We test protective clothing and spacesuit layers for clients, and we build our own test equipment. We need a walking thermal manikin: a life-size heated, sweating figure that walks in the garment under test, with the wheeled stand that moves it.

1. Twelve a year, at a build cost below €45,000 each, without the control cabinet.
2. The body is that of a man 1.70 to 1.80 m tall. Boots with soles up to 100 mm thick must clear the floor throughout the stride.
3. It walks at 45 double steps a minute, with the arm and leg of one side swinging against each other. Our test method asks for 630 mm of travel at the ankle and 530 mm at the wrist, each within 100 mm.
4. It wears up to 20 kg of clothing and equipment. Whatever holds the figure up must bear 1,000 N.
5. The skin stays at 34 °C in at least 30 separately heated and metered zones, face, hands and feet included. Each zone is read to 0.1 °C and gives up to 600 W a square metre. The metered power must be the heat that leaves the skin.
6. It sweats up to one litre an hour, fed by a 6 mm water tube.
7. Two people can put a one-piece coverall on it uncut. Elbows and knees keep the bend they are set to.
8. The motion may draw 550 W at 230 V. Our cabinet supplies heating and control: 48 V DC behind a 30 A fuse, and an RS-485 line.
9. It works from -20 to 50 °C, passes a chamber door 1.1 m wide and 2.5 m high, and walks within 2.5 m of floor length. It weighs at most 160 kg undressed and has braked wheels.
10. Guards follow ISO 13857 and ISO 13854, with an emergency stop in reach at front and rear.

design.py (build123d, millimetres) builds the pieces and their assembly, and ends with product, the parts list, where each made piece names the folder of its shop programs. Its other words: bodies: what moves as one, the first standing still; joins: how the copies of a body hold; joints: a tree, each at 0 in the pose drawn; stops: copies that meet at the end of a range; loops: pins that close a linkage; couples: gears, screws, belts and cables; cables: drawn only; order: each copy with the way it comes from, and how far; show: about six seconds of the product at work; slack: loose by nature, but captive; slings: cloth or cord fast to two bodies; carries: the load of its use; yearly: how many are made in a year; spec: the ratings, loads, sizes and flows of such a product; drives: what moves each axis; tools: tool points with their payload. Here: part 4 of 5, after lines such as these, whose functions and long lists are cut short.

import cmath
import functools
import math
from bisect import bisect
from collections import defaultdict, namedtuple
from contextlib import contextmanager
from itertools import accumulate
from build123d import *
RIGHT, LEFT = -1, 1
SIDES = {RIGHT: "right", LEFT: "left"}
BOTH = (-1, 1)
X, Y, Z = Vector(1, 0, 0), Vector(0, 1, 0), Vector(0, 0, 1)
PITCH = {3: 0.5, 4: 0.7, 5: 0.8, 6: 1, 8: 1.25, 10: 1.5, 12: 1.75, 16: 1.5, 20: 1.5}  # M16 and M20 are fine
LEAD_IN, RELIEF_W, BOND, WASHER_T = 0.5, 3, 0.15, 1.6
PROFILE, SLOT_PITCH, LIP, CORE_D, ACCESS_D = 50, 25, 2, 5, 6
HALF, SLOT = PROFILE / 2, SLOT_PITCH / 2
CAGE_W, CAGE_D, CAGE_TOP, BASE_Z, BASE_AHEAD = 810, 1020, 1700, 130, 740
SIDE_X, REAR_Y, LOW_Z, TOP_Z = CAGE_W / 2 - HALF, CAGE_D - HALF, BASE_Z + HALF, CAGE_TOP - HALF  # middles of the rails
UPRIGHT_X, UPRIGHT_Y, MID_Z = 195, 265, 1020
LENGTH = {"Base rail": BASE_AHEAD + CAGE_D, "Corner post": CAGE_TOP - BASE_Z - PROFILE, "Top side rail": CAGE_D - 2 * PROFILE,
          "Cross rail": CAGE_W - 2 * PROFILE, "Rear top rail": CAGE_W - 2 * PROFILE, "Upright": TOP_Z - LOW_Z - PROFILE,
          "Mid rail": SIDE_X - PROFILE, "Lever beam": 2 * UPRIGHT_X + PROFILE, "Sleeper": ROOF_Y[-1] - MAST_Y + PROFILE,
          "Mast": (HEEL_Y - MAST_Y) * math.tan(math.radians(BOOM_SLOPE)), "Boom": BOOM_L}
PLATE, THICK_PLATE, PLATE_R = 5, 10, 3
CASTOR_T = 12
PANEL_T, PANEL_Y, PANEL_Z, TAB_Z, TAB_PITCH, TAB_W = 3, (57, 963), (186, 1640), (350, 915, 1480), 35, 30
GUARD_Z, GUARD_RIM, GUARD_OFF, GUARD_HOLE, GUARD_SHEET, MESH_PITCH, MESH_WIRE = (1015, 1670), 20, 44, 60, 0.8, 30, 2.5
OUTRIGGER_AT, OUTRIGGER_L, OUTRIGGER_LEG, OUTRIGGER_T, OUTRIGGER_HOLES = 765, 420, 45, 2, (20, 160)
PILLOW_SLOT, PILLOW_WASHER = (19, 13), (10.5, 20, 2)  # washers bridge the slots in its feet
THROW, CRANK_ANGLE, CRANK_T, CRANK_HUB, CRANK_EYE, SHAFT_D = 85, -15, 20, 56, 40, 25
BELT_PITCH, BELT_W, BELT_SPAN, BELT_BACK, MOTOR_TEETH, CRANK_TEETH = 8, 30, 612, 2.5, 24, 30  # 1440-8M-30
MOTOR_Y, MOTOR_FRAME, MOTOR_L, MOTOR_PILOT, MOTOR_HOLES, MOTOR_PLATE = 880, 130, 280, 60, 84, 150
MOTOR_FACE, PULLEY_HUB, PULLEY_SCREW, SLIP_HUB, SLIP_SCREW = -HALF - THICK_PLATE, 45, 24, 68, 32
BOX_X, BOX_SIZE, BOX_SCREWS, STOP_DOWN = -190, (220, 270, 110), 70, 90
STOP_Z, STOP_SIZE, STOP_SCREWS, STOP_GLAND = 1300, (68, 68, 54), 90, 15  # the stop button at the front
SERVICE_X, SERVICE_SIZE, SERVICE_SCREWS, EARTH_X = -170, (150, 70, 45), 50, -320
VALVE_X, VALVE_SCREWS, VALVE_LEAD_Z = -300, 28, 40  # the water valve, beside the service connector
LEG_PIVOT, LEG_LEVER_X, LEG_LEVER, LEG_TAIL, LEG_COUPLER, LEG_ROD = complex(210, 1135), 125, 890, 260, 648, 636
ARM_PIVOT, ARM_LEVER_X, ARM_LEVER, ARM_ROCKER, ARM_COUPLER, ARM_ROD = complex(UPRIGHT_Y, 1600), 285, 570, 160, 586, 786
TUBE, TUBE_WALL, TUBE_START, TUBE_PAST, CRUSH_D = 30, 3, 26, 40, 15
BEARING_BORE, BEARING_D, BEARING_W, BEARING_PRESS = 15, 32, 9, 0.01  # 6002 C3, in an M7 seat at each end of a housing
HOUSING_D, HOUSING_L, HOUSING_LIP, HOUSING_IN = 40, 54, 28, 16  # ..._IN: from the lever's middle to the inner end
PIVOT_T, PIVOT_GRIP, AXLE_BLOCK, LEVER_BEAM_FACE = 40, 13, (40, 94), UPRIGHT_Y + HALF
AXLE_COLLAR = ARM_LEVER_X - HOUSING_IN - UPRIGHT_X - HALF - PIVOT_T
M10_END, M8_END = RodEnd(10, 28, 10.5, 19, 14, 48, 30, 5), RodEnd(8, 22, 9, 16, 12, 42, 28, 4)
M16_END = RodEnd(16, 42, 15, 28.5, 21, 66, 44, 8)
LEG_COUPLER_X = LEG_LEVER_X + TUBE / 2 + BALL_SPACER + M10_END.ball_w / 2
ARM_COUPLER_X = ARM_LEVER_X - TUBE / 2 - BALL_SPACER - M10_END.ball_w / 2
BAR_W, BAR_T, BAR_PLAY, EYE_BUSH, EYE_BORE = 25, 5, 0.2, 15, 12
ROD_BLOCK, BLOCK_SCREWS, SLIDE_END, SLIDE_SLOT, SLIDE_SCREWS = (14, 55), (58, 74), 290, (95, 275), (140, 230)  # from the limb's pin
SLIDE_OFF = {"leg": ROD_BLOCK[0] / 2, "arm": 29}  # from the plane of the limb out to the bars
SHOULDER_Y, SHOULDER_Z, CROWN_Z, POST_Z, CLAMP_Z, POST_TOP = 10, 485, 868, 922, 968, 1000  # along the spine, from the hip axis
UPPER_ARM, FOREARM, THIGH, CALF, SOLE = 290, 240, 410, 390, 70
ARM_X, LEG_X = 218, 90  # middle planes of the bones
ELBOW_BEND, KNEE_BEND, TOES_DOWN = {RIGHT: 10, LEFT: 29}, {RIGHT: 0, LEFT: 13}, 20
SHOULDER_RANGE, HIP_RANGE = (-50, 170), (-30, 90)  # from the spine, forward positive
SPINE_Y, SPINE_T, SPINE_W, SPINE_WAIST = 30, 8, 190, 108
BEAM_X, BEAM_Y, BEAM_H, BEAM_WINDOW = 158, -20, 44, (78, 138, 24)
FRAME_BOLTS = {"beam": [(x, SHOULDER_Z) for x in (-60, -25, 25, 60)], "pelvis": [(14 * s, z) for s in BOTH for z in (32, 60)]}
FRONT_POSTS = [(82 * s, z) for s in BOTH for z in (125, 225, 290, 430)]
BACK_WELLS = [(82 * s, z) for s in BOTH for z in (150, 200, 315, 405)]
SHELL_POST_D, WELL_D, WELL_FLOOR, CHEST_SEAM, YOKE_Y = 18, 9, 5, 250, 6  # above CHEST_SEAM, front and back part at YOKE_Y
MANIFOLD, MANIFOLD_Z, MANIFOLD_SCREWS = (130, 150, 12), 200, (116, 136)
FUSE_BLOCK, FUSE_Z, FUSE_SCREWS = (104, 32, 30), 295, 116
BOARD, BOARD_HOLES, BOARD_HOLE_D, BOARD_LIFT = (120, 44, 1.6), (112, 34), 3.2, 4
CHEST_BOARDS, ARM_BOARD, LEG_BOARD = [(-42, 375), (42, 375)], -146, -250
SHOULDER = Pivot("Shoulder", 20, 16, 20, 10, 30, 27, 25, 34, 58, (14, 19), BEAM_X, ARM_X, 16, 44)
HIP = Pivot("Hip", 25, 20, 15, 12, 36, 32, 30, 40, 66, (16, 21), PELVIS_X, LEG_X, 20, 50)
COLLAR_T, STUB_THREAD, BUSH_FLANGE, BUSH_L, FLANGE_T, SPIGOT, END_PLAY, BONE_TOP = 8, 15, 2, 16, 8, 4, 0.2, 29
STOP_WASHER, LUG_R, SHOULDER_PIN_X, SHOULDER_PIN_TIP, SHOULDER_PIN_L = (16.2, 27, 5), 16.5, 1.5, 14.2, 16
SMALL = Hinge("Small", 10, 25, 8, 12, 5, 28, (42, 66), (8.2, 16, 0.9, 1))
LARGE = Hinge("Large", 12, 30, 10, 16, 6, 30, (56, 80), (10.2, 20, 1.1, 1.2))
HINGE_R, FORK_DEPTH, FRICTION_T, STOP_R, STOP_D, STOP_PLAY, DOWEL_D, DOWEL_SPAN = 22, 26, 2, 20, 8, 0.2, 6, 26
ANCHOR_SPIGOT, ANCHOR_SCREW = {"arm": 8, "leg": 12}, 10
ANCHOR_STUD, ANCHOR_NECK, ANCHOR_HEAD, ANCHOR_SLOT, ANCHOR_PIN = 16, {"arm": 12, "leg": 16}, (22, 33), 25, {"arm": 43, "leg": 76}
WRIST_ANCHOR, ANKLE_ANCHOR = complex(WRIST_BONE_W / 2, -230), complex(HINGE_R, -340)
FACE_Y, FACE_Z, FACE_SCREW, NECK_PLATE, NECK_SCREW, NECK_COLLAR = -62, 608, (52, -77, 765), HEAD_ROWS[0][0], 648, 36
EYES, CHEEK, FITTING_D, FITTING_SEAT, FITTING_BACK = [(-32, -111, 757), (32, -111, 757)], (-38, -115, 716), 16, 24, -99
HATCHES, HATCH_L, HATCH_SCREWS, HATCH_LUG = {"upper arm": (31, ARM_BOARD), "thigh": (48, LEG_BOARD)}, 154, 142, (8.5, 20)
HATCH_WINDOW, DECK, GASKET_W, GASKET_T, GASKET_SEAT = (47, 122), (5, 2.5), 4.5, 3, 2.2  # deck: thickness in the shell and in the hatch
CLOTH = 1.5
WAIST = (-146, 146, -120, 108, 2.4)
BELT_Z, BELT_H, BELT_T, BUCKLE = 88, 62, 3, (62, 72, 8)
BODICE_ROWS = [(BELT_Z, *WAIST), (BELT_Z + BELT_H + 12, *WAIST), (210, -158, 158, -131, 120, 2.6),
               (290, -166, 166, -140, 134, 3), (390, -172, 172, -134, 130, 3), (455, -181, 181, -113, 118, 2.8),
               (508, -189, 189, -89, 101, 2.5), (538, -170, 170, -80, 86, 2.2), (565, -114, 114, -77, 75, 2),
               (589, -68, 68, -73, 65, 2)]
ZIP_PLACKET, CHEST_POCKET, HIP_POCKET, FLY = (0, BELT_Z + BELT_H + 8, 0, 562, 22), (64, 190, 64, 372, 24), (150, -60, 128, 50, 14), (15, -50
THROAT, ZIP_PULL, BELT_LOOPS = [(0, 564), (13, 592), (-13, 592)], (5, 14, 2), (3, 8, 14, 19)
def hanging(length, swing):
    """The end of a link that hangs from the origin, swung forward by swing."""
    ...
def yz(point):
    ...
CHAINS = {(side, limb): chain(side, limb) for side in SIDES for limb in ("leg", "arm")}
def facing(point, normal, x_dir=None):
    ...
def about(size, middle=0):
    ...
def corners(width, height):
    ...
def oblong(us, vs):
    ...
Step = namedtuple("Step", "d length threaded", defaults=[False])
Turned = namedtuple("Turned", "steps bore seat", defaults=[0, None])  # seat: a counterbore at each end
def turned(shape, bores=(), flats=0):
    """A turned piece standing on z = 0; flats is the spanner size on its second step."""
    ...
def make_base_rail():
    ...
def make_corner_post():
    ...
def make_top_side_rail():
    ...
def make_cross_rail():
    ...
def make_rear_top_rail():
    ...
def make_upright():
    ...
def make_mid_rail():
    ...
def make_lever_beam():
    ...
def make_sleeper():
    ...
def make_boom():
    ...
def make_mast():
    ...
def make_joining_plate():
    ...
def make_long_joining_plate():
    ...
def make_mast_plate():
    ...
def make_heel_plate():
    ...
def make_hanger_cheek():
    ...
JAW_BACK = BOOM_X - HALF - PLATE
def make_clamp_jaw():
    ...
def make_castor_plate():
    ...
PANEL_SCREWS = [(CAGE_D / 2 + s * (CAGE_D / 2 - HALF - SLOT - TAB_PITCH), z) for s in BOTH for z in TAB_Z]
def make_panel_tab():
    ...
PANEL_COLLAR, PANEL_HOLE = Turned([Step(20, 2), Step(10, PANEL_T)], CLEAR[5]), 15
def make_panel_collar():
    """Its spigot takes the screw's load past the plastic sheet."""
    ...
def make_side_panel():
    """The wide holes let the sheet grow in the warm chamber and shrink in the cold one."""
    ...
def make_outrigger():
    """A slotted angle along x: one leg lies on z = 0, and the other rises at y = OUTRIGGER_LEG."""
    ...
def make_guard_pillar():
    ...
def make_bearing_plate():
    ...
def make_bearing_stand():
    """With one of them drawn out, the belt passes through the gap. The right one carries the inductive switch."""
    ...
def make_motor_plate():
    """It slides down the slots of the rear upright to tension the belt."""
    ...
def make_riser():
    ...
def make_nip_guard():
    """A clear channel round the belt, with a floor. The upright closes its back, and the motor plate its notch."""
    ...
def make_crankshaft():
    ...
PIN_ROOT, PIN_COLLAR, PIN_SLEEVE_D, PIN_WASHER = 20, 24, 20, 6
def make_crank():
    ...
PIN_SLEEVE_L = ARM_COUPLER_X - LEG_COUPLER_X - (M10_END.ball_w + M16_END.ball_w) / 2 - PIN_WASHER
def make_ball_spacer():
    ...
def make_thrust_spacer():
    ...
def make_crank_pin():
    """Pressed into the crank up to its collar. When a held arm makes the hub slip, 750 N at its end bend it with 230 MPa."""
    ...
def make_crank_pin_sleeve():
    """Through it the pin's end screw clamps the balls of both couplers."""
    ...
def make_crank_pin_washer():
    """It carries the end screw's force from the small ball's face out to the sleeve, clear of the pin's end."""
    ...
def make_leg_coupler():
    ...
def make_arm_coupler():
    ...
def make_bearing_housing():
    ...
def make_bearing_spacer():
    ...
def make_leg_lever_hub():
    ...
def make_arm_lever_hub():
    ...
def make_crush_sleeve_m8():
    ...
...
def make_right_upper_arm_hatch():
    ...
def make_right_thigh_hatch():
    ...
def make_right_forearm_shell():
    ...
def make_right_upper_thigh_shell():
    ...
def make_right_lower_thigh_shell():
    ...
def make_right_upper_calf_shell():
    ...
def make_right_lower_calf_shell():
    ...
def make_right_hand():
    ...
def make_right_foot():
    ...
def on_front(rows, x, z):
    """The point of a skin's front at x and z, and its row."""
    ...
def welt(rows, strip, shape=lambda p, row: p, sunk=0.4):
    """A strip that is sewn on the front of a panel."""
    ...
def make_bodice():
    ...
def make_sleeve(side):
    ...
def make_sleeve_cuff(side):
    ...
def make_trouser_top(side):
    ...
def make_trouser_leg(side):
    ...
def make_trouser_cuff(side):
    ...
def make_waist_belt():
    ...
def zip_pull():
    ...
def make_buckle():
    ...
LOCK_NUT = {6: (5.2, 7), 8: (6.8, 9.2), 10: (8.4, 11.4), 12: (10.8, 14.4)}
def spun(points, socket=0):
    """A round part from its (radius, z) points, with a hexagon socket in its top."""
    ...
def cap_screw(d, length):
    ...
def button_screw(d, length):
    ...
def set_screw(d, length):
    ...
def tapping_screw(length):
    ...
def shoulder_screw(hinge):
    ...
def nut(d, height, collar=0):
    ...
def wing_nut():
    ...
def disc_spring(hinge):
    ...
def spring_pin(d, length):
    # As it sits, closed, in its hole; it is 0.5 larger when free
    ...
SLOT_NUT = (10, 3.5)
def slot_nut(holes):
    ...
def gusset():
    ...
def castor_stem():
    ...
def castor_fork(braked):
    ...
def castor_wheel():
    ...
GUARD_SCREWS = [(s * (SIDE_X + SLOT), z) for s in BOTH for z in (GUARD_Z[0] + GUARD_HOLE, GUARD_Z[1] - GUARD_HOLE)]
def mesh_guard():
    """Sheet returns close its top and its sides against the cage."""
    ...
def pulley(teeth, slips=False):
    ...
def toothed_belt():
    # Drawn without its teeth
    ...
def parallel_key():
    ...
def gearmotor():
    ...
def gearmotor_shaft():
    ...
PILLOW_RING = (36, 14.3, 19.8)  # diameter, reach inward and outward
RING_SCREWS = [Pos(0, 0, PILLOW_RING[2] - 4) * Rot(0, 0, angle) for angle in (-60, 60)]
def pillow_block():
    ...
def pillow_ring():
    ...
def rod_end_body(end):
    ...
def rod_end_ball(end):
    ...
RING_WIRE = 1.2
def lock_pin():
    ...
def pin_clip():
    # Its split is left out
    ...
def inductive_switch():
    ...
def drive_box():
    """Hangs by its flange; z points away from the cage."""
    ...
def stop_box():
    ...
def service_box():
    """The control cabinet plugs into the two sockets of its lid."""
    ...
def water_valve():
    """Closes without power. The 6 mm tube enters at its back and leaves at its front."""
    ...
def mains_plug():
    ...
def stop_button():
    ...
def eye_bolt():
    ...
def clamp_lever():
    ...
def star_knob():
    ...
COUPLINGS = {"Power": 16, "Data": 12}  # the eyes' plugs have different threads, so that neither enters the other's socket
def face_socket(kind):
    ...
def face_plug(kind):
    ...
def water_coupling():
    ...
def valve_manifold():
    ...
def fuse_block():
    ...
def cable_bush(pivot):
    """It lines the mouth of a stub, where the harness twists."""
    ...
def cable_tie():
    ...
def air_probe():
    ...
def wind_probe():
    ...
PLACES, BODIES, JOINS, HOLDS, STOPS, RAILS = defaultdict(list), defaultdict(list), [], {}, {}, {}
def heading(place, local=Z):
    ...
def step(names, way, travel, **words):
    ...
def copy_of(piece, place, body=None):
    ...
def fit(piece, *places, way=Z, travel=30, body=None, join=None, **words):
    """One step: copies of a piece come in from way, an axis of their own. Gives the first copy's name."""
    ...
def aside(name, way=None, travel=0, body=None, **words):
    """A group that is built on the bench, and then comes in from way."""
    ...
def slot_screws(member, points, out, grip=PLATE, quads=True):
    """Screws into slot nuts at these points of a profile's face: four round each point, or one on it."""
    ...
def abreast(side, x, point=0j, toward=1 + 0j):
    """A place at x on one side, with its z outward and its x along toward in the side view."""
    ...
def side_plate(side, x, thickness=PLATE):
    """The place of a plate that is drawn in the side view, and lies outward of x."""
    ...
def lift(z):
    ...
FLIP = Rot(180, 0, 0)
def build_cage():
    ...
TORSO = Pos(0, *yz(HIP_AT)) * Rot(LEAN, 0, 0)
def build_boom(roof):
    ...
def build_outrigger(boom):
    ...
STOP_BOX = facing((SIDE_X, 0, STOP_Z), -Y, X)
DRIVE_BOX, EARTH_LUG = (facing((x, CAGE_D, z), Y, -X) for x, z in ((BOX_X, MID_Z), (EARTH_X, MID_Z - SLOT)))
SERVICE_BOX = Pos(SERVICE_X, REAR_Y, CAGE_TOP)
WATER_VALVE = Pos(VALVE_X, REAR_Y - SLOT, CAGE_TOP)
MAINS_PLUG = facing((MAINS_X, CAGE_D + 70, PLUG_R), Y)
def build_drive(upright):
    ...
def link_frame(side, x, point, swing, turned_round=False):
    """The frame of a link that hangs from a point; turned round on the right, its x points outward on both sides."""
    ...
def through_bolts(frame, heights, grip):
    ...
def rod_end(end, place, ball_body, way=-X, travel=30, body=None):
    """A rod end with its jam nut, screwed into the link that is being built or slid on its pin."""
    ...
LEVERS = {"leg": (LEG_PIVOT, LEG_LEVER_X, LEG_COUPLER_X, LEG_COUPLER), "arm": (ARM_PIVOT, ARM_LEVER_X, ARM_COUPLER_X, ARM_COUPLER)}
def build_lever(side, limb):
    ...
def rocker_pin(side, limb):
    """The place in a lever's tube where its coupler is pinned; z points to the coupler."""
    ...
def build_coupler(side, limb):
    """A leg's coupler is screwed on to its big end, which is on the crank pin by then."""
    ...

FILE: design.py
def build_linkage(side, upright, beam):
    seat = Vector(side * (LEG_LEVER_X - HOUSING_IN - AXLE_COLLAR - AXLE_BLOCK[0] / 2), LEVER_BEAM_FACE, LEG_PIVOT.imag)
    build_coupler(side, "leg")
    fit("Ball spacer", rocker_pin(side, "leg") * lift(TUBE / 2), way=-Z, travel=50, body=f"{SIDES[side]} leg lever")
    with aside(f"{SIDES[side]} leg pivot", path=[[-side * PROFILE, 0, 0], [0, -CAGE_D, 0]]):
        fit("Axle block", facing(seat, -Y, X * side))
        build_lever(side, "leg")
    slot_screws(beam, [seat], -Y, AXLE_BLOCK[1])
    pin = abreast(side, 0, CHAINS[side, "leg"].crank_pin)
    fit("Crank pin sleeve", pin * lift(LEG_COUPLER_X + M16_END.ball_w / 2), travel=PIN_SLEEVE_L + 5, body="crank")
    fit("Crank pin washer", pin * lift(ARM_COUPLER_X - M10_END.ball_w / 2 - PIN_WASHER), body="crank")
    pivot = abreast(side, UPRIGHT_X + HALF, ARM_PIVOT)
    fit("Pivot plate", pivot)
    slot_screws(upright, [pivot.position], X * side, PIVOT_GRIP)
    build_lever(side, "arm")
    fit("Ball spacer", rocker_pin(side, "arm") * lift(TUBE / 2), travel=5, body=f"{SIDES[side]} arm lever")
    build_coupler(side, "arm")
    for limb in LEVERS:
        fit("Lock nut M10", rocker_pin(side, limb) * FLIP * lift(TUBE / 2), travel=16, body=f"{SIDES[side]} {limb} lever")
    fit("Cap screw M10x35", pin * lift(ARM_COUPLER_X + M10_END.ball_w / 2), travel=40, body="crank")

def build_guards(post, mid, roof):
    for s in SIDES:
        fit("Side panel", side_plate(s, SIDE_X - HALF, PANEL_T), path=[[-5 * s, 0, 0], [0, -CAGE_D, 0]])
    for (s, y), member in post.items():
        inward = Y if y == HALF else -Y
        points = [Vector(s * (SIDE_X - HALF), y, z) + inward * SLOT for z in TAB_Z]
        fit("Panel tab", *(facing(p, X * -s, inward) for p in points), travel=10)
        slot_screws(member, points, X * -s, quads=False)
    for s in SIDES:
        heads = [abreast(s, SIDE_X - HALF + sum(step.length for step in PANEL_COLLAR.steps), complex(*p)) for p in PANEL_SCREWS]
        fit("Panel collar", *(head * FLIP for head in heads), way=-Z)
        fit("Screw M5x10", *heads)
    fit("Drive box", DRIVE_BOX)
    slot_screws(mid[RIGHT], [(x, CAGE_D, MID_Z) for x in about(2 * BOX_SCREWS, BOX_X)], Y)
    fit("Stop box", STOP_BOX)
    slot_screws(post[LEFT, HALF], [(SIDE_X - SLOT, 0, z) for z in about(STOP_SCREWS, STOP_Z)], -Y, quads=False)
    for place in (DRIVE_BOX * Pos(0, -STOP_DOWN, BOX_SIZE[2]), STOP_BOX * lift(STOP_SIZE[2])):
        fit("Emergency stop button", place, travel=40)
    fit("Earth lug", EARTH_LUG)
    slot_screws(mid[RIGHT], [EARTH_LUG.position], Y, OUTRIGGER_T, False)
    fit("Service connector", SERVICE_BOX)
    slot_screws(roof[REAR_Y], [(x, REAR_Y - SLOT, CAGE_TOP) for x in about(2 * SERVICE_SCREWS, SERVICE_X)], Z, quads=False)
    fit("Water valve", WATER_VALVE)
    slot_screws(roof[REAR_Y], [(x, REAR_Y - SLOT, CAGE_TOP) for x in about(2 * VALVE_SCREWS, VALVE_X)], Z, quads=False)
    fit("Mains plug", MAINS_PLUG)
    fit("Guard pillar", *(facing((x, CAGE_D, z), Y) for x, z in GUARD_SCREWS))
    fit("Mesh guard", facing((0, CAGE_D + GUARD_OFF, 0), Y, -X))
    for s in SIDES:
        slot_screws(post[s, REAR_Y], [(x, CAGE_D, z) for x, z in GUARD_SCREWS if x * s > 0], Y, GUARD_OFF + GUARD_RIM, False)


LIMBS = {"leg": (HIP, LARGE, THIGH, LEG_BOARD, "thigh", "knee", "calf", ANKLE_ANCHOR),
         "arm": (SHOULDER, SMALL, UPPER_ARM, ARM_BOARD, "upper arm", "elbow", "forearm", WRIST_ANCHOR)}


def limb_frames(side, limb):
    """Frames of the upper and lower link, and of the hand or foot."""
    link, x = CHAINS[side, limb], LIMBS[limb][0].bone_x
    lower = link_frame(side, x, link.middle, link.lower)
    end = lift(-CALF) * Rot(TOES_DOWN, 0, 0) if limb == "leg" else lift(-FOREARM)
    return link_frame(side, x, link.root, link.upper), lower, lower * end


def outward(side):
    return Rot(0, 0, 180 * (side == RIGHT))


def on_spine_plate(x, z, x_dir=X):
    return TORSO * facing((x, SPINE_Y, z), -Y, x_dir)


def fit_shell(piece, frame, side=None, **words):
    """A heated shell, and the terminals of its zones; that of a limb has a side."""
    shell = fit(f"{SIDES[side].capitalize()} {piece}" if side else piece, frame, **words)
    for zone in (zone for zones in ZONES.values() for zone in zones.values() if zone.shell == piece):
        for s in [side] if side else SIDES:
            fit("Zone terminal", frame * terminal_seat(zone, s), travel=20, join=(shell, "glue"))
    return shell


def build_board(seat):
    holes = [seat * Pos(*p) for p in corners(*BOARD_HOLES)]
    fit("Board spacer", *holes, travel=70)
    fit("Zone board", seat * lift(BOARD_LIFT), travel=70)
    fit("Cap screw M3x12", *(hole * lift(BOARD_LIFT + BOARD[2]) for hole in holes), travel=70)


def build_fork(hinge, frame):
    half = fork_width(hinge) / 2
    cheeks = [fit(f"{hinge.name} cheek", frame * Pos(s * (half - hinge.cheek / 2), 0, 0), way=X * s) for s in BOTH]
    fit(f"{hinge.name} fork pin", *(frame * facing((-half, *p), X) for p in dowels(hinge)), travel=40, join=(cheeks[0], "press"))
    through_bolts(frame, hinge.bolts, 2 * half)
    return cheeks[1], fit(f"{hinge.name} stop pin", frame * facing((-half, 0, STOP_R), X), travel=40, join=(cheeks[0], "press"))


def line_tongue(hinge, frame):
    return [fit(f"{hinge.name} friction washer", frame * facing((s * hinge.tongue / 2, 0, 0), X * s, Z), way=X, travel=70) for s in BOTH]


def pin_hinge(hinge, frame):
    face = frame * facing((fork_width(hinge) / 2, 0, 0), X)
    fit(f"{hinge.name} hinge pin", face * lift(-fork_width(hinge)) * FLIP, travel=80)
    for k in range(2):
        fit(f"{hinge.name} disc spring", face * lift(k * hinge.spring[2]), travel=50)
    fit(f"Lock nut M{hinge.thread}", face * lift(sum(hinge.spring[2:])), travel=50)


def build_pivot(pivot, frame, name):
    """The hub, running on its stub, is screwed to the inner face of the bone. Gives the stub, and the place of its collar."""
    inward, length = frame * facing((SPIGOT - pivot.bone_t / 2, 0, 0), -X, Y), hub_length(pivot)
    outer_end = inward * FLIP * lift(BUSH_FLANGE + END_PLAY)
    with aside(f"{name} hub", heading(inward), 80):
        hub = fit(f"{pivot.name} hub", inward)
        for end in (inward, inward * lift(length) * FLIP):
            fit(f"{pivot.name} bush", end * lift(-BUSH_FLANGE), way=-Z, join=(hub, "press"))
        reach = sum(step.length for step in stub_shape(pivot).steps[:3])
        stub = fit(f"{pivot.name} stub", outer_end * lift(-reach), way=-Z, travel=reach, body="stand")
        if pivot is SHOULDER:
            # The bare stub is tried tight in its beam and marked; the nut clamps the lug at that mark.
            mid_range = heading(TORSO, (0, *yz(hanging(1, sum(SHOULDER_RANGE) / 2))))
            fit("Shoulder stop washer", facing(outer_end.position, heading(outer_end), mid_range), body="stand")
        else:
            fit("Hip thrust washer", outer_end, body="stand")
        fit(f"{pivot.name} nut", outer_end * lift(STOP_WASHER[2] if pivot is SHOULDER else 3), body="stand")
        fit(f"{pivot.name} cable bush", outer_end * lift(STUB_THREAD), body="stand", join=(stub, "press"))
    fit("Cap screw M5x16", *(inward * Pos(*p, SPIGOT + FLANGE_T) for p in hub_screws(pivot)), travel=70)
    return stub, outer_end * lift(pivot.root - reach)


def build_limb(side, limb):
    pivot, hinge, length, board, upper_name, joint, lower_name, anchor = LIMBS[limb]
    which = SIDES[side]
    upper, lower, end = limb_frames(side, limb)
    bone_frame, shells = upper * outward(side), []
    with aside(f"{which} {limb}", X * side, 40, f"{which} {upper_name}"):
        bone = fit(f"{upper_name.capitalize()} bone", bone_frame)
        if limb == "arm":
            fit("Shoulder stop pin", bone_frame * Pos(SHOULDER_PIN_X, 0, SHOULDER_PIN_TIP), join=(bone, "glue"))
        cheek_name, _ = build_fork(hinge, bone_frame * lift(-length))
        for part in ("lower thigh", "upper thigh") if limb == "leg" else [upper_name]:
            shells.append(fit_shell(f"{part} shell", upper, side, travel=length + 50, join=(bone, "glue")))
        seats = [bone_frame * facing(seat, X) for seat in hatch_seats(upper_name)]
        fit("Insert M4", *seats, join=(shells[0], "press"))
        build_board(bone_frame * facing((pivot.bone_t / 2, 0, board), X, Z))
        fit("Hatch gasket", bone_frame * Pos(HATCHES[upper_name][0] - GASKET_SEAT, 0, board), way=X, join=(shells[0], "glue"))
        fit_shell(f"{upper_name} hatch", upper, side, way=X * side)
        fit("Cap screw M4x12", *(seat * lift(WELL_FLOOR) for seat in seats), travel=50)
        stub, collar = build_pivot(pivot, bone_frame, f"{which} {limb}")
        with aside(f"{which} {lower_name}", heading(upper, -Z), 80, f"{which} {lower_name}"):
            bone = fit(f"{lower_name.capitalize()} bone", lower)
            if limb == "leg":
                ankle_cheek, stop_pin = build_fork(SMALL, lower * lift(-CALF) * outward(side))
            for part in ("lower calf", "upper calf") if limb == "leg" else [lower_name]:
                fit_shell(f"{part} shell", lower, side, way=Z if limb == "leg" else -Z, travel=length + 50, join=(bone, "glue"))
            HOLDS[f"{which} {joint}"] = [line_tongue(hinge, lower * outward(side))[1], cheek_name]
            fit("Ankle anchor" if limb == "leg" else "Wrist anchor", lower * facing((0, *yz(anchor - ANCHOR_STUD)), Y, X), travel=50)
            screw, seat = ("M4x20", fork_width(SMALL) / 2) if limb == "leg" else ("M4x12", hinge.tongue / 2)
            fit(f"Cap screw {screw}", lower * abreast(side, seat, anchor - ANCHOR_SCREW), travel=60)
            if limb == "leg":
                with aside(f"{which} foot", heading(lower, -Z), 70, f"{which} foot"):
                    bone = fit("Foot bone", end)
                    STOPS[which] = [bone, stop_pin]
                    fit_shell("foot", end, side, way=-Z, travel=90, join=(bone, "glue"))
                    HOLDS[f"{which} ankle"] = [line_tongue(SMALL, end * outward(side))[1], ankle_cheek]
                pin_hinge(SMALL, lower * lift(-CALF) * outward(side))
            else:
                fit_shell("hand", end, side, way=-Z, travel=40, join=(bone, "glue"))
        pin_hinge(hinge, bone_frame * lift(-length))
    fit(f"{pivot.name} stub seal", collar, join=(stub, "glue"), in_place="wound")


def build_head():
    under = TORSO * lift(BEAM_TOP - BEAM_H) * FLIP
    fit("Hanger post", TORSO * lift(POST_FOOT), travel=BEAM_TOP - POST_FOOT + 5)
    fit("Beam lock pin", TORSO * facing((0, SPINE_Y, SHOULDER_Z), -Y), travel=60, join=("Shoulder beam-1", "press"))
    fit("Shoulder thrust washer", under, travel=15)
    fit("Jam nut M16", under * lift(3), travel=12)
    skull = fit_shell("Skull", TORSO, travel=POST_TOP - NECK_PLATE + 10)
    fit("Neck seal", TORSO, join=(skull, "glue"), in_place="wound")
    fit("Face seal", TORSO, way=-Y, join=(skull, "glue"))
    fit("Cap screw M5x16", TORSO * facing((0, -NECK_COLLAR / 2, NECK_SCREW), -Y), travel=70)
    with aside("face", heading(TORSO, -Y), 40):
        fit_shell("Face shell", TORSO)
        for piece, seat in zip(("Power socket", "Data socket", "Water coupling"), (*EYES, CHEEK)):
            fit(piece, TORSO * facing(seat, -Y))
            fit("Fitting nut", TORSO * facing(seat, Y) * lift(FITTING_BACK - seat[1]), travel=50)
    for s in SIDES:
        fit("Face screw", TORSO * abreast(s, FACE_SCREW[0] + 16, complex(*FACE_SCREW[1:])), travel=40)


def way_off(way, upper):
    """The path of a torso shell; the lower ones lift clear of the thighs once they are off the hip stubs."""
    return [[round(v, 2) for v in heading(TORSO, (0, way * y, z))] for y, z in ([(140, 0)] if upper else [(22, 6), (140, 50)])]


def build_manikin():
    back = lambda x, z, grip=0: TORSO * facing((x, SPINE_Y + SPINE_T + grip, z), Y)
    with aside("manikin", heading(TORSO, -Z), 70):
        fit("Spine plate", TORSO)
        for piece, key in (("Shoulder beam", "beam"), ("Pelvis block", "pelvis")):
            fit(piece, TORSO, way=-Y)
            fit("Cap screw M8x20", *(back(*p) for p in FRAME_BOLTS[key]))
        for spot in CHEST_BOARDS:
            build_board(on_spine_plate(*spot, -Z))
        fit("Fuse block", on_spine_plate(0, FUSE_Z))
        fit("Cap screw M4x12", *(on_spine_plate(*p) * lift(5) for p in FUSE_POINTS))
        fit("Valve manifold", on_spine_plate(0, MANIFOLD_Z))
        fit("Cap screw M4x20", *(on_spine_plate(*p) * lift(MANIFOLD[2]) for p in MANIFOLD_POINTS))
        build_head()
        for side, limb in CHAINS:
            build_limb(side, limb)
        for piece, cover, upper in (("Abdomen shell", "Lumbar cover", False), ("Chest shell", "Back cover", True)):
            posts = [p for p in FRONT_POSTS if (p[1] > CHEST_SEAM) == upper]
            with aside(piece.lower(), path=way_off(-1, upper)):
                shell = fit_shell(piece, TORSO)
                fit("Insert M4", *(back(*p, -SPINE_T) for p in posts), join=(shell, "press"))
                for seal in CHEST_SEALS if upper else ["Abdomen seal"]:
                    fit(seal, TORSO, way=Y, join=(shell, "glue"))
            fit("Cap screw M4x16", *(back(*p) for p in posts))
            with aside(cover.lower(), path=way_off(1, upper)):
                shell = fit_shell(cover, TORSO)
                if not upper:
                    fit("Lumbar seal", TORSO, join=(shell, "glue"))
            fit("Cap screw M4x12", *(back(*p, WELL_FLOOR) for p in BACK_WELLS if (p[1] > CHEST_SEAM) == upper), travel=90)
    fit("Clamp lever", TORSO * abreast(RIGHT, JAW_BACK + PLATE, CLAMP_Z * 1j, 1j), travel=60)
    for kind, seat in zip(COUPLINGS, EYES):
        fit(f"{kind} plug", TORSO * facing(seat, -Y))
    fit("Star knob", TORSO * abreast(LEFT, JAW_BACK + PLATE, CLAMP_Z * 1j))


def dress():
    bodice = fit("Coverall bodice", TORSO, in_place="opened")
    for side, which in SIDES.items():
        own, thigh = which.capitalize(), limb_frames(side, "leg")[0] * Pos(-side * LEG_X, 0, 0)
        top = fit(f"{own} trouser top", TORSO, body=f"{which} thigh", join=(bodice, "sew"), in_place="opened")
        leg = fit(f"{own} trouser leg", thigh, body=f"{which} thigh", join=(top, "sew"), in_place="threaded")
        fit(f"{own} trouser cuff", thigh, body=f"{which} calf", join=(leg, "sew"), in_place="threaded")
        arm = limb_frames(side, "arm")[0]
        sleeve = fit(f"{own} sleeve", arm, body=f"{which} upper arm", in_place="threaded")
        fit(f"{own} sleeve cuff", arm, body=f"{which} forearm", join=(sleeve, "sew"), in_place="threaded")
        fit(f"{own} chest pocket", TORSO, way=-Y, join=(bodice, "sew"))
    top, tip = (on_front(BODICE_ROWS, 0, ZIP_PLACKET[3] - down)[0] - Y * 1.3 * CLOTH for down in (0, ZIP_PULL[1]))
    zipper = [copy_of("Zip placket", TORSO), copy_of("Zip pull", TORSO * facing(top, X.cross(top - tip), X))]
    step(zipper, heading(TORSO, -Y), 30)
    JOINS.append([zipper[0], bodice, "sew"])
    belt = fit("Waist belt", TORSO, join=(bodice, "sew"), in_place="threaded")
    fit("Buckle", TORSO * facing((0, WAIST[2] - BELT_T, BELT_Z + BELT_H / 2), -Y, X), join=(belt, "clamp"))


def build_push_rod(side, limb):
    name, kind, link = f"{SIDES[side]} {limb}", limb.capitalize(), CHAINS[side, limb]
    lever, lower = f"{name} lever", f"{SIDES[side]} {LIMBS[limb][6]}"
    frame = abreast(side, LIMBS[limb][0].bone_x, link.anchor, link.rod_pin - link.anchor)
    slide, pin = frame * lift(SLIDE_OFF[limb]), abreast(side, LEVERS[limb][1], link.rod_pin)
    sleeve = pin * FLIP * lift(TUBE / 2)
    way_out = [[-30 * side, 0, 0], [0, LENGTH["Base rail"], 0]] if limb == "leg" else [[0, 0, -250], [0, -LENGTH["Base rail"], 0]]
    with aside(f"{name} rod", body=f"{name} rod", path=[[round(120 * v, 2) for v in heading(frame, X)], *way_out]):
        fit(f"{kind} rod block", frame * lift(-ROD_BLOCK[0] / 2))
        rod_end(M8_END, frame, lower)
        fit("Rod slide", slide)
        fit("Screw M6x16", *(slide * Pos(x, 0, BAR_T) for x in BLOCK_SCREWS))
        bar = fit(f"{kind} rod", slide * lift(BAR_T))
        fit("Rod bush", slide * Pos(abs(link.rod_pin - link.anchor), 0, BAR_T), join=(bar, "press"))
        fit("Screw M6x20", *(slide * Pos(x, 0, 0) * FLIP for x in SLIDE_SCREWS))
        for piece, x in zip(("Wing nut M6", "Lock nut M6"), SLIDE_SCREWS):
            fit(piece, slide * Pos(x, 0, 2 * BAR_T) * Rot(0, 0, 90))
        fit(f"{kind} rod sleeve", sleeve, way=-Z, body=lever)
    end = sleeve * lift(sum(step.length for step in ROD_SLEEVES[limb].steps))
    fit("Washer M8", end, travel=5, body=lever)
    fit(f"{kind} rod bolt", end * lift(WASHER_T), travel=70, body=lever)
    fit("Lock nut M8", pin * lift(TUBE / 2), travel=20, body=lever)
    lock = fit("Quick-release pin", frame * lift(ANCHOR_HEAD[0] / 2), travel=35, body=lower)
    fit("Pin clip", frame * lift(-(ANCHOR_HEAD[0] + RING_WIRE) / 2), body=lower, join=(lock, "clamp"), in_place="opened")


def build():
    post, upright, beam, mid, roof = build_cage()
    boom = build_boom(roof)
    build_drive(upright["rear"])
    for side in SIDES:
        build_linkage(side, upright[side], beam)
    build_manikin()
    build_outrigger(boom)
    dress()
    for side, limb in CHAINS:
        build_push_rod(side, limb)
    build_guards(post, mid, roof)


def copies(piece, shape):
    return [place * shape for place in PLACES[piece]]


build()

if __name__ == "__main__":
    assembly = Compound(children=[
        *copies("Base rail", make_base_rail()),  # Base rail
        *copies("Cross rail", make_cross_rail()),  # Cross rail
        *copies("Corner post", make_corner_post()),  # Corner post
        *copies("Upright", make_upright()),  # Upright
        *copies("Mid rail", make_mid_rail()),  # Mid rail
        *copies("Top side rail", make_top_side_rail()),  # Top side rail
        *copies("Rear top rail", make_rear_top_rail()),  # Rear top rail
        *copies("Sleeper", make_sleeper()),  # Sleeper
        *copies("Mast", make_mast()),  # Mast
        *copies("Boom", make_boom()),  # Boom
        *copies("Lever beam", make_lever_beam()),  # Lever beam
        *copies("Leg lever", make_leg_lever()),  # Leg lever
        *copies("Lever tail", make_lever_tail()),  # Lever tail
        *copies("Arm lever", make_arm_lever()),  # Arm lever
        *copies("Joining plate", make_joining_plate()),  # Joining plate
        *copies("Long joining plate", make_long_joining_plate()),  # Long joining plate
        *copies("Mast plate", make_mast_plate()),  # Mast plate
        *copies("Heel plate", make_heel_plate()),  # Heel plate
        *copies("Castor plate", make_castor_plate()),  # Castor plate
        *copies("Panel tab", make_panel_tab()),  # Panel tab
        *copies("Bearing plate", make_bearing_plate()),  # Bearing plate
        *copies("Bearing stand", make_bearing_stand()),  # Bearing stand
        *copies("Riser", make_riser()),  # Riser
        *copies("Motor plate", make_motor_plate()),  # Motor plate
        *copies("Leg coupler", make_leg_coupler()),  # Leg coupler
        *copies("Arm coupler", make_arm_coupler()),  # Arm coupler
        *copies("Leg rod", make_leg_rod()),  # Leg rod
        *copies("Arm rod", make_arm_rod()),  # Arm rod
        *copies("Rod slide", make_rod_slide()),  # Rod slide
        *copies("Leg rod block", make_leg_rod_block()),  # Leg rod block
        *copies("Arm rod block", make_arm_rod_block()),  # Arm rod block
        *copies("Spine plate", make_spine_plate()),  # Spine plate
        *copies("Shoulder beam", make_shoulder_beam()),  # Shoulder beam
        *copies("Pelvis block", make_pelvis_block()),  # Pelvis block
        *copies("Shoulder hub", make_shoulder_hub()),  # Shoulder hub
        *copies("Hip hub", make_hip_hub()),  # Hip hub
        *copies("Upper arm bone", make_upper_arm_bone()),  # Upper arm bone
        *copies("Forearm bone", make_forearm_bone()),  # Forearm bone
        *copies("Thigh bone", make_thigh_bone()),  # Thigh bone
        *copies("Calf bone", make_calf_bone()),  # Calf bone
        *copies("Foot bone", make_foot_bone()),  # Foot bone
        *copies("Clamp jaw", make_clamp_jaw()),  # Clamp jaw
        *copies("Panel collar", make_panel_collar()),  # Panel collar
        *copies("Guard pillar", make_guard_pillar()),  # Guard pillar
        *copies("Leg lever hub", make_leg_lever_hub()),  # Leg lever hub
        *copies("Arm lever hub", make_arm_lever_hub()),  # Arm lever hub
        *copies("Bearing housing", make_bearing_housing()),  # Bearing housing
        *copies("Axle block", make_axle_block()),  # Axle block
        *copies("Pivot plate", make_pivot_plate()),  # Pivot plate
        *copies("Nip guard", make_nip_guard()),  # Nip guard
        *copies("Outrigger", make_outrigger()),  # Outrigger
        *copies("Side panel", make_side_panel()),  # Side panel
        *copies("Crankshaft", make_crankshaft()),  # Crankshaft
        *copies("Crank", make_crank()),  # Crank
        *copies("Crush sleeve M8", make_crush_sleeve_m8()),  # Crush sleeve M8
        *copies("Crush sleeve M10", make_crush_sleeve_m10()),  # Crush sleeve M10
        *copies("Ball spacer", make_ball_spacer()),  # Ball spacer
        *copies("Leg rod sleeve", make_leg_rod_sleeve()),  # Leg rod sleeve
        *copies("Arm rod sleeve", make_arm_rod_sleeve()),  # Arm rod sleeve
        *copies("Shoulder stub", make_shoulder_stub()),  # Shoulder stub
        *copies("Hip stub", make_hip_stub()),  # Hip stub
        *copies("Wrist anchor", make_wrist_anchor()),  # Wrist anchor
        *copies("Ankle anchor", make_ankle_anchor()),  # Ankle anchor
        *copies("Crank pin", make_crank_pin()),  # Crank pin
        *copies("Crank pin sleeve", make_crank_pin_sleeve()),  # Crank pin sleeve
        *copies("Crank pin washer", make_crank_pin_washer()),  # Crank pin washer
        *copies("Lever axle", make_lever_axle()),  # Lever axle
        *copies("Thrust spacer", make_thrust_spacer()),  # Thrust spacer
        *copies("Bearing spacer", make_bearing_spacer()),  # Bearing spacer
        *copies("Hanger post", make_hanger_post()),  # Hanger post
        *copies("Hanger cheek", make_hanger_cheek()),  # Hanger cheek
        *copies("Small cheek", make_small_cheek()),  # Small cheek
        *copies("Large cheek", make_large_cheek()),  # Large cheek
        *copies("Rod bush", make_rod_bush()),  # Rod bush
        *copies("Shoulder bush", make_shoulder_bush()),  # Shoulder bush
        *copies("Hip bush", make_hip_bush()),  # Hip bush
        *copies("Small friction washer", make_small_friction_washer()),  # Small friction washer
        *copies("Large friction washer", make_large_friction_washer()),  # Large friction washer
        *copies("Skull", make_skull()),  # Skull
        *copies("Face shell", make_face_shell()),  # Face shell
        *copies("Chest shell", make_chest_shell()),  # Chest shell
        *copies("Abdomen shell", make_abdomen_shell()),  # Abdomen shell
        *copies("Back cover", make_back_cover()),  # Back cover
        *copies("Lumbar cover", make_lumbar_cover()),  # Lumbar cover
        *copies("Left upper arm shell", make_left_upper_arm_shell()),  # Left upper arm shell
        *copies("Right upper arm shell", make_right_upper_arm_shell()),  # Right upper arm shell
        *copies("Left upper arm hatch", make_left_upper_arm_hatch()),  # Left upper arm hatch
        *copies("Right upper arm hatch", make_right_upper_arm_hatch()),  # Right upper arm hatch
        *copies("Left thigh hatch", make_left_thigh_hatch()),  # Left thigh hatch
        *copies("Right thigh hatch", make_right_thigh_hatch()),  # Right thigh hatch
        *copies("Left forearm shell", make_left_forearm_shell()),  # Left forearm shell
        *copies("Right forearm shell", make_right_forearm_shell()),  # Right forearm shell
        *copies("Left hand", make_left_hand()),  # Left hand
        *copies("Right hand", make_right_hand()),  # Right hand
        *copies("Left upper thigh shell", make_left_upper_thigh_shell()),  # Left upper thigh shell
        *copies("Right upper thigh shell", make_right_upper_thigh_shell()),  # Right upper thigh shell
        *copies("Left lower thigh shell", make_left_lower_thigh_shell()),  # Left lower thigh shell
        *copies("Right lower thigh shell", make_right_lower_thigh_shell()),  # Right lower thigh shell
        *copies("Left upper calf shell", make_left_upper_calf_shell()),  # Left upper calf shell
        *copies("Right upper calf shell", make_right_upper_calf_shell()),  # Right upper calf shell
        *copies("Left lower calf shell", make_left_lower_calf_shell()),  # Left lower calf shell
        *copies("Right lower calf shell", make_right_lower_calf_shell()),  # Right lower calf shell
        *copies("Left foot", make_left_foot()),  # Left foot
        *copies("Right foot", make_right_foot()),  # Right foot
        *copies("Hatch gasket", make_hatch_gasket()),  # Hatch gasket
        *copies("Zone board", make_zone_board()),  # Zone board
        *copies("Shoulder stop washer", make_shoulder_stop_washer()),  # Shoulder stop washer
        *copies("Screw M6x8", button_screw(6, 8)),  # Screw M6x8
        *copies("Screw M6x10", button_screw(6, 10)),  # Screw M6x10
        *copies("Screw M6x12", button_screw(6, 12)),  # Screw M6x12
        *copies("Screw M6x16", button_screw(6, 16)),  # Screw M6x16
        *copies("Screw M6x18", button_screw(6, 18)),  # Screw M6x18
        *copies("Screw M6x20", button_screw(6, 20)),  # Screw M6x20
        *copies("Screw M6x35", button_screw(6, 35)),  # Screw M6x35
        *copies("Screw M6x40", button_screw(6, 40)),  # Screw M6x40
        *copies("Screw M5x10", button_screw(5, 10)),  # Screw M5x10
        *copies("Cap screw M3x12", cap_screw(3, 12)),  # Cap screw M3x12
        *copies("Cap screw M4x12", cap_screw(4, 12)),  # Cap screw M4x12
        *copies("Cap screw M4x16", cap_screw(4, 16)),  # Cap screw M4x16
        *copies("Cap screw M4x20", cap_screw(4, 20)),  # Cap screw M4x20
        *copies("Cap screw M5x16", cap_screw(5, 16)),  # Cap screw M5x16
        *copies("Cap screw M6x70", cap_screw(6, 70)),  # Cap screw M6x70
        *copies("Cap screw M6x100", cap_screw(6, 100)),  # Cap screw M6x100
        *copies("Cap screw M8x20", cap_screw(8, 20)),  # Cap screw M8x20
        *copies("Cap screw M10x30", cap_screw(10, 30)),  # Cap screw M10x30
        *copies("Cap screw M10x35", cap_screw(10, 35)),  # Cap screw M10x35
        *copies("Cap screw M10x60", cap_screw(10, 60)),  # Cap screw M10x60
        *copies("Leg rod bolt", button_screw(8, 50)),  # Leg rod bolt
        *copies("Arm rod bolt", button_screw(8, 65)),  # Arm rod bolt
        *copies("Set screw M6x10", set_screw(6, 10)),  # Set screw M6x10
        *copies("Set screw M6x6", set_screw(6, 6)),  # Set screw M6x6
        *copies("Face screw", tapping_screw(25)),  # Face screw
        *copies("Lock nut M6", nut(6, *LOCK_NUT[6])),  # Lock nut M6
        *copies("Lock nut M8", nut(8, *LOCK_NUT[8])),  # Lock nut M8
        *copies("Lock nut M10", nut(10, *LOCK_NUT[10])),  # Lock nut M10
        *copies("Lock nut M12", nut(12, *LOCK_NUT[12])),  # Lock nut M12
        *copies("Jam nut M8", nut(8, 4)),  # Jam nut M8
        *copies("Jam nut M10", nut(10, 5)),  # Jam nut M10
        *copies("Jam nut M16", nut(16, 8)),  # Jam nut M16
        *copies("Wing nut M6", wing_nut()),  # Wing nut M6
        *copies("Switch nut", nut(12, 6)),  # Switch nut
        *copies("Shoulder nut", nut(16, 8)),  # Shoulder nut
        *copies("Hip nut", nut(20, 10)),  # Hip nut
        *copies("Washer M8", washer(8.4, 16, WASHER_T)),  # Washer M8
        *copies("Washer M10", washer(*PILLOW_WASHER)),  # Washer M10
        *copies("Large washer M6", washer(6.4, 18, WASHER_T)),  # Large washer M6
        *copies("Shoulder thrust washer", washer(17, 30, 3)),  # Shoulder thrust washer
        *copies("Hip thrust washer", washer(21, 37, 3)),  # Hip thrust washer
        *copies("Insert M4", spun(oblong((2, 2.5), (-8, 0)))),  # Insert M4
        *copies("Bearing outer ring", washer(20.5, BEARING_D, BEARING_W)),  # Bearing outer ring
        *copies("Bearing inner ring", washer(BEARING_BORE, 20.4, BEARING_W)),  # Bearing inner ring
        *copies("Slot nut", slot_nut([0])),  # Slot nut
        *copies("Double slot nut", slot_nut(about(SLOT_PITCH))),  # Double slot nut
        *copies("Gusset", gusset()),  # Gusset
        *copies("Castor stem", castor_stem()),  # Castor stem
        *copies("Castor fork", castor_fork(False)),  # Castor fork
        *copies("Castor wheel", castor_wheel()),  # Castor wheel
        *copies("Braked castor stem", castor_stem()),  # Braked castor stem
        *copies("Braked castor fork", castor_fork(True)),  # Braked castor fork
        *copies("Braked castor wheel", castor_wheel()),  # Braked castor wheel
        *copies("Mesh guard", mesh_guard()),  # Mesh guard
        *copies("Gearmotor", gearmotor()),  # Gearmotor
        *copies("Gearmotor shaft", gearmotor_shaft()),  # Gearmotor shaft
        *copies("Crank pulley", pulley(CRANK_TEETH, slips=True)),  # Crank pulley
        *copies("Motor pulley", pulley(MOTOR_TEETH)),  # Motor pulley
        *copies("Toothed belt", toothed_belt()),  # Toothed belt
        *copies("Key", parallel_key()),  # Key
        *copies("Pillow block", pillow_block()),  # Pillow block
        *copies("Pillow block ring", pillow_ring()),  # Pillow block ring

        *copies("Rod end M16", rod_end_body(M16_END)),  # Rod end M16
        *copies("Rod end ball M16", rod_end_ball(M16_END)),  # Rod end ball M16
        *copies("Rod end M10", rod_end_body(M10_END)),  # Rod end M10
        *copies("Rod end ball M10", rod_end_ball(M10_END)),  # Rod end ball M10
        *copies("Rod end M8", rod_end_body(M8_END)),  # Rod end M8
        *copies("Rod end ball M8", rod_end_ball(M8_END)),  # Rod end ball M8
        *copies("Quick-release pin", lock_pin()),  # Quick-release pin
        *copies("Pin clip", pin_clip()),  # Pin clip
        *copies("Small stop pin", spring_pin(STOP_D, fork_width(SMALL))),  # Small stop pin
        *copies("Large stop pin", spring_pin(STOP_D, fork_width(LARGE))),  # Large stop pin
        *copies("Shoulder stop pin", turned(Turned([Step(DOWEL_D, SHOULDER_PIN_L)]))),  # Shoulder stop pin
        *copies("Small fork pin", spring_pin(DOWEL_D, fork_width(SMALL))),  # Small fork pin
        *copies("Large fork pin", spring_pin(DOWEL_D, fork_width(LARGE))),  # Large fork pin
        *copies("Beam lock pin", spring_pin(DOWEL_D, SPINE_Y - BEAM_Y)),  # Beam lock pin
        *copies("Small hinge pin", shoulder_screw(SMALL)),  # Small hinge pin
        *copies("Small disc spring", disc_spring(SMALL)),  # Small disc spring
        *copies("Large hinge pin", shoulder_screw(LARGE)),  # Large hinge pin
        *copies("Large disc spring", disc_spring(LARGE)),  # Large disc spring
        *copies("Inductive switch", inductive_switch()),  # Inductive switch
        *copies("Drive box", drive_box()),  # Drive box
        *copies("Stop box", stop_box()),  # Stop box
        *copies("Emergency stop button", stop_button()),  # Emergency stop button
        *copies("Service connector", service_box()),  # Service connector
        *copies("Water valve", water_valve()),  # Water valve
        *copies("Earth lug", washer(6.4, 14, OUTRIGGER_T)),  # Earth lug
        *copies("Mains plug", mains_plug()),  # Mains plug
        *copies("Air probe", air_probe()),  # Air probe
        *copies("Wind probe", wind_probe()),  # Wind probe
        *copies("Eye bolt", eye_bolt()),  # Eye bolt
        *copies("Clamp lever", clamp_lever()),  # Clamp lever
        *copies("Star knob", star_knob()),  # Star knob
        *copies("Power socket", face_socket("Power")),  # Power socket
        *copies("Power plug", face_plug("Power")),  # Power plug
        *copies("Data socket", face_socket("Data")),  # Data socket
        *copies("Data plug", face_plug("Data")),  # Data plug
        *copies("Water coupling", water_coupling()),  # Water coupling
        *copies("Fitting nut", washer(FITTING_D, 21, 4)),  # Fitting nut
        *copies("Valve manifold", valve_manifold()),  # Valve manifold
        *copies("Fuse block", fuse_block()),  # Fuse block
        *copies("Shoulder cable bush", cable_bush(SHOULDER)),  # Shoulder cable bush
        *copies("Hip cable bush", cable_bush(HIP)),  # Hip cable bush
        *copies("Cable tie", cable_tie()),  # Cable tie
        *copies("Face seal", face_seal()),  # Face seal
        *copies("Neck seal", neck_seal()),  # Neck seal
        *copies("Abdomen seal", abdomen_seal()),  # Abdomen seal
        *copies("Lumbar seal", lumbar_seal()),  # Lumbar seal
        *copies("Right flank seal", chest_seal("Right flank seal")),  # Right flank seal
        *copies("Left flank seal", chest_seal("Left flank seal")),  # Left flank seal
        *copies("Right yoke seal", chest_seal("Right yoke seal")),  # Right yoke seal
        *copies("Left yoke seal", chest_seal("Left yoke seal")),  # Left yoke seal
        *copies("Shoulder stub seal", stub_seal(SHOULDER)),  # Shoulder stub seal
        *copies("Hip stub seal", stub_seal(HIP)),  # Hip stub seal
        *copies("Board spacer", washer(3.2, 6, BOARD_LIFT)),  # Board spacer
        *copies("Zone terminal", zone_terminal()),  # Zone terminal
        *copies("Coverall bodice", make_bodice()),  # Coverall bodice
        *copies("Zip placket", welt(BODICE_ROWS, ZIP_PLACKET)),  # Zip placket
        *copies("Zip pull", zip_pull()),  # Zip pull
        *copies("Right chest pocket", mirrored(welt(BODICE_ROWS, CHEST_POCKET))),  # Right chest pocket
        *copies("Left chest pocket", welt(BODICE_ROWS, CHEST_POCKET)),  # Left chest pocket
        *copies("Right sleeve", make_sleeve(RIGHT)),  # Right sleeve
        *copies("Left sleeve", make_sleeve(LEFT)),  # Left sleeve
        *copies("Right sleeve cuff", make_sleeve_cuff(RIGHT)),  # Right sleeve cuff
        *copies("Left sleeve cuff", make_sleeve_cuff(LEFT)),  # Left sleeve cuff
        *copies("Right trouser top", make_trouser_top(RIGHT)),  # Right trouser top
        *copies("Left trouser top", make_trouser_top(LEFT)),  # Left trouser top
        *copies("Right trouser leg", make_trouser_leg(RIGHT)),  # Right trouser leg
        *copies("Left trouser leg", make_trouser_leg(LEFT)),  # Left trouser leg
        *copies("Right trouser cuff", make_trouser_cuff(RIGHT)),  # Right trouser cuff
        *copies("Left trouser cuff", make_trouser_cuff(LEFT)),  # Left trouser cuff
        *copies("Waist belt", make_waist_belt()),  # Waist belt
        *copies("Buckle", make_buckle()),  # Buckle
    ])


# ================================================================ the product
def made(material, finish, *names):
    return {name: {"folder": name.lower().replace(" ", "_"), "material": material, "finish": finish} for name in names}


def thread(male, d, start, end, pitch=None):
    return {"male": male, "d": d, "pitch": pitch or PITCH[d], "from": list(start), "to": list(end)}


def axial(male, d, z0, z1, pitch=None):
    return thread(male, d, (0, 0, z0), (0, 0, z1), pitch)


def unit(name, material, finish, grams, *threads, **words):
    return {"bought": name, "material": material, "finish": finish, "grams": grams, **({"threads": list(threads)} if threads else {}), **words}


def studs(shape):
    tops = accumulate(step.length for step in shape.steps)
    return [axial(True, step.d, top - step.length, top) for step, top in zip(shape.steps, tops) if step.threaded]


def tapped(bores):
    return [thread(False, b.d, b.at, Vector(b.at) + b.along * b.depth) for b in bores if "tap" in b.kind]


ZINC, STAINLESS, NICKEL = ("mild steel S235", "zinc steel"), ("stainless steel 304", "stainless steel"), ("brass C360", "chrome")
SPRING_STEEL, NAVY = ("stainless spring steel 301", "stainless steel"), ("fabric", "#25215f fabric")
CASTOR, BRAKED = "swivel castor 80 mm, M12 stem, 100 kg", "swivel castor 80 mm with brake, M12 stem, 100 kg"
SKIN = "#9d978a paint"
GEARMOTOR = "induction gear motor 3 x 230 V 370 W, 1400 rpm, gearbox 20:1, 45 N m at 70 rpm, IP65"
PIECES = {
    **made("aluminium 6063-T6", "aluminium", "Base rail", "Cross rail", "Corner post", "Upright", "Mid rail", "Top side rail",
           "Rear top rail", "Sleeper", "Mast", "Boom", "Bearing stand"),
    **made("aluminium 6063-T6", "black anodised", "Lever beam", "Leg lever", "Lever tail", "Arm lever"),
    **made("aluminium 6061-T6", "aluminium", "Joining plate", "Long joining plate", "Mast plate", "Heel plate", "Castor plate",
           "Panel tab", "Bearing plate", "Riser", "Motor plate", "Leg coupler", "Arm coupler", "Leg rod", "Arm rod", "Rod slide",
           "Leg rod block", "Arm rod block", "Spine plate", "Shoulder beam", "Pelvis block", "Shoulder hub", "Hip hub", "Upper arm bone",
           "Forearm bone", "Thigh bone", "Calf bone", "Foot bone"),
    **made("aluminium 6061-T6", "black anodised", "Clamp jaw", "Panel collar", "Guard pillar", "Leg lever hub", "Arm lever hub",
           "Bearing housing", "Axle block", "Pivot plate"),
    **made("PC", "clear", "Nip guard"),
    **made("aluminium 5052-H32", "aluminium", "Outrigger"),
    **made("ABS", "#1c1d1c plastic", "Side panel"),
    **made("steel C45", "zinc steel", "Crankshaft", "Crank"),
    **made("stainless steel 303", "stainless steel", "Crush sleeve M8", "Crush sleeve M10", "Ball spacer", "Leg rod sleeve",
           "Arm rod sleeve", "Shoulder stub", "Hip stub", "Wrist anchor", "Ankle anchor"),
    # These two grades are bought hardened and tempered, at about 30 HRC.
    **made("alloy steel 42CrMo4", "zinc steel", "Crank pin", "Crank pin sleeve", "Crank pin washer", "Lever axle", "Thrust spacer",
           "Bearing spacer"),
    **made("stainless steel 420", "stainless steel", "Hanger post"),
    **made("aluminium 7075-T6", "aluminium", "Hanger cheek", "Small cheek", "Large cheek"),
    **made("phosphor bronze", "bronze", "Rod bush"),
    **made("acetal (POM)", "white plastic", "Shoulder bush", "Hip bush", "Small friction washer", "Large friction washer"),
    **made("PA12", SKIN, "Skull", "Face shell", "Chest shell", "Abdomen shell", "Back cover", "Lumbar cover",
           "Left upper arm shell", "Right upper arm shell", "Left upper arm hatch", "Right upper arm hatch", "Left thigh hatch",
           "Right thigh hatch", "Left forearm shell", "Right forearm shell", "Left hand", "Right hand", "Left upper thigh shell",
           "Right upper thigh shell", "Left lower thigh shell", "Right lower thigh shell", "Left upper calf shell",
           "Right upper calf shell", "Left lower calf shell", "Right lower calf shell", "Left foot", "Right foot"),
    **made("foam", "black rubber", "Hatch gasket"),
    **made("FR4", "green plastic", "Zone board"),
    **made(*STAINLESS, "Shoulder stop washer"),
    "Screw M6x8": {"bought": "ISO7380 M6x8"},
    "Screw M6x10": {"bought": "ISO7380 M6x10"},
    "Screw M6x12": {"bought": "ISO7380 M6x12"},
    "Screw M6x16": {"bought": "ISO7380 M6x16"},
    "Screw M6x18": {"bought": "ISO7380 M6x18"},
    "Screw M6x20": {"bought": "ISO7380 M6x20"},
    "Screw M6x35": {"bought": "ISO7380 M6x35"},
    "Screw M6x40": {"bought": "ISO7380 M6x40"},
    "Screw M5x10": {"bought": "ISO7380 M5x10"},
    "Cap screw M3x12": {"bought": "ISO4762 M3x12"},
    "Cap screw M4x12": {"bought": "ISO4762 M4x12"},
    "Cap screw M4x16": {"bought": "ISO4762 M4x16"},
    "Cap screw M4x20": {"bought": "ISO4762 M4x20"},
    "Cap screw M5x16": {"bought": "ISO4762 M5x16"},
    "Cap screw M6x70": {"bought": "ISO4762 M6x70"},
    "Cap screw M6x100": {"bought": "ISO4762 M6x100"},
    "Cap screw M8x20": {"bought": "ISO4762 M8x20"},
    "Cap screw M10x30": {"bought": "ISO4762 M10x30"},
    "Cap screw M10x35": {"bought": "ISO4762 M10x35"},
    "Cap screw M10x60": {"bought": "ISO4762 M10x60"},
    "Leg rod bolt": {"bought": "ISO7380 M8x50"},
    "Arm rod bolt": {"bought": "ISO7380 M8x65"},
    "Set screw M6x10": {"bought": "ISO4026 M6x10"},
    "Set screw M6x6": {"bought": "ISO4026 M6x6"},
    "Face screw": {"bought": "TAPPING 2.9x25"},
    "Lock nut M6": {"bought": "ISO7040 M6"},
    "Lock nut M8": {"bought": "ISO7040 M8"},
    "Lock nut M10": {"bought": "ISO7040 M10"},
    "Lock nut M12": {"bought": "ISO7040 M12"},
    "Jam nut M8": {"bought": "ISO4035 M8"},
    "Jam nut M10": {"bought": "ISO4035 M10"},
    "Jam nut M16": {"bought": "ISO4035 M16x1.5"},
    "Wing nut M6": {"bought": "DIN315 M6"},
    "Switch nut": {"bought": "ISO4035 M12x1"},
    "Shoulder nut": {"bought": "ISO4035 M16x1.5"},
    "Hip nut": {"bought": "ISO4035 M20x1.5"},
    "Washer M8": {"bought": "ISO7089 M8"},
    "Washer M10": {"bought": "ISO7089 M10"},
    "Large washer M6": unit("washer ISO 7093 M6", *ZINC, 2.8),
    "Shoulder thrust washer": {"bought": "ISO7089 M16"},
    "Hip thrust washer": {"bought": "ISO7089 M20"},
    "Insert M4": {"bought": "INSERT M4x8"},
    "Bearing outer ring": {"bought": "BEARING 6002"},
    "Bearing inner ring": {"bought": "BEARING 6002"},
    "Slot nut": unit("slot nut M6 for slot 6.5", *ZINC, 4, axial(False, 6, 0, -SLOT_NUT[1])),
    "Double slot nut": unit("double slot nut M6 for slot 6.5", *ZINC, 10,
                            *(thread(False, 6, (x, 0, 0), (x, 0, -SLOT_NUT[1])) for x in about(SLOT_PITCH))),
    "Gusset": unit("eight-hole corner gusset for 50 mm profile", "aluminium 6063-T6", "aluminium", 70),
    "Castor stem": unit(CASTOR, *ZINC, 110, axial(True, 12, 0, CASTOR_T)),
    "Castor fork": unit(CASTOR, *ZINC, 240),
    "Castor wheel": unit(CASTOR, "PA6", "#55585a plastic", 130),
    "Braked castor stem": unit(BRAKED, *ZINC, 110, axial(True, 12, 0, CASTOR_T)),
    "Braked castor fork": unit(BRAKED, *ZINC, 320),
    "Braked castor wheel": unit(BRAKED, "PA6", "#55585a plastic", 130),
    "Mesh guard": unit("framed wire mesh guard 810 x 655, 30 mm mesh, with 44 mm returns", "mild steel S235", "black paint", 4190),
    "Gearmotor": unit(GEARMOTOR, "aluminium A380", "dark grey paint", 8500,
                      *(thread(False, 8, (*p, 0), (*p, -16)) for p in corners(MOTOR_HOLES, MOTOR_HOLES))),
    "Gearmotor shaft": unit(GEARMOTOR, "steel C45", "steel", 360),
    "Crank pulley": unit(f"timing pulley {CRANK_TEETH}-8M-30 on a slip hub (torque limiter) set to 45 N m, bore 25 with keyway",
                         "steel C45", "blackened steel", 1600, thread(False, 6, (-SHAFT_D / 2, 0, SLIP_SCREW), (-PULLEY_HUB / 2, 0, SLIP_SCREW))),
    "Motor pulley": unit(f"timing pulley {MOTOR_TEETH}-8M-30, bore 25 with keyway", "steel C45", "blackened steel", 620,
                         thread(False, 6, (-SHAFT_D / 2, 0, PULLEY_SCREW), (-PULLEY_HUB / 2, 0, PULLEY_SCREW))),
    "Toothed belt": unit("toothed belt HTD 1440-8M-30", "rubber CR", "black rubber", 240),
    "Key": unit("parallel key DIN 6885 A 8 x 7 x 16", "steel C45", "steel", 6),
    "Pillow block": unit("pillow block bearing UCP205", "cast iron", "black paint", 660),
    "Pillow block ring": unit("pillow block bearing UCP205", "bearing steel 100Cr6", "steel", 140,
                              *(thread(False, 6, *((p * Pos(d / 2, 0, 0)).position for d in (SHAFT_D, PILLOW_RING[0]))) for p in RING_SCREWS)),
    "Rod end M16": unit("rod end bearing M16 x 1.5 male, ISO 12240-4", *ZINC, 165,
                        thread(True, 16, (M16_END.head - 12, 0, 0), (M16_END.reach, 0, 0))),
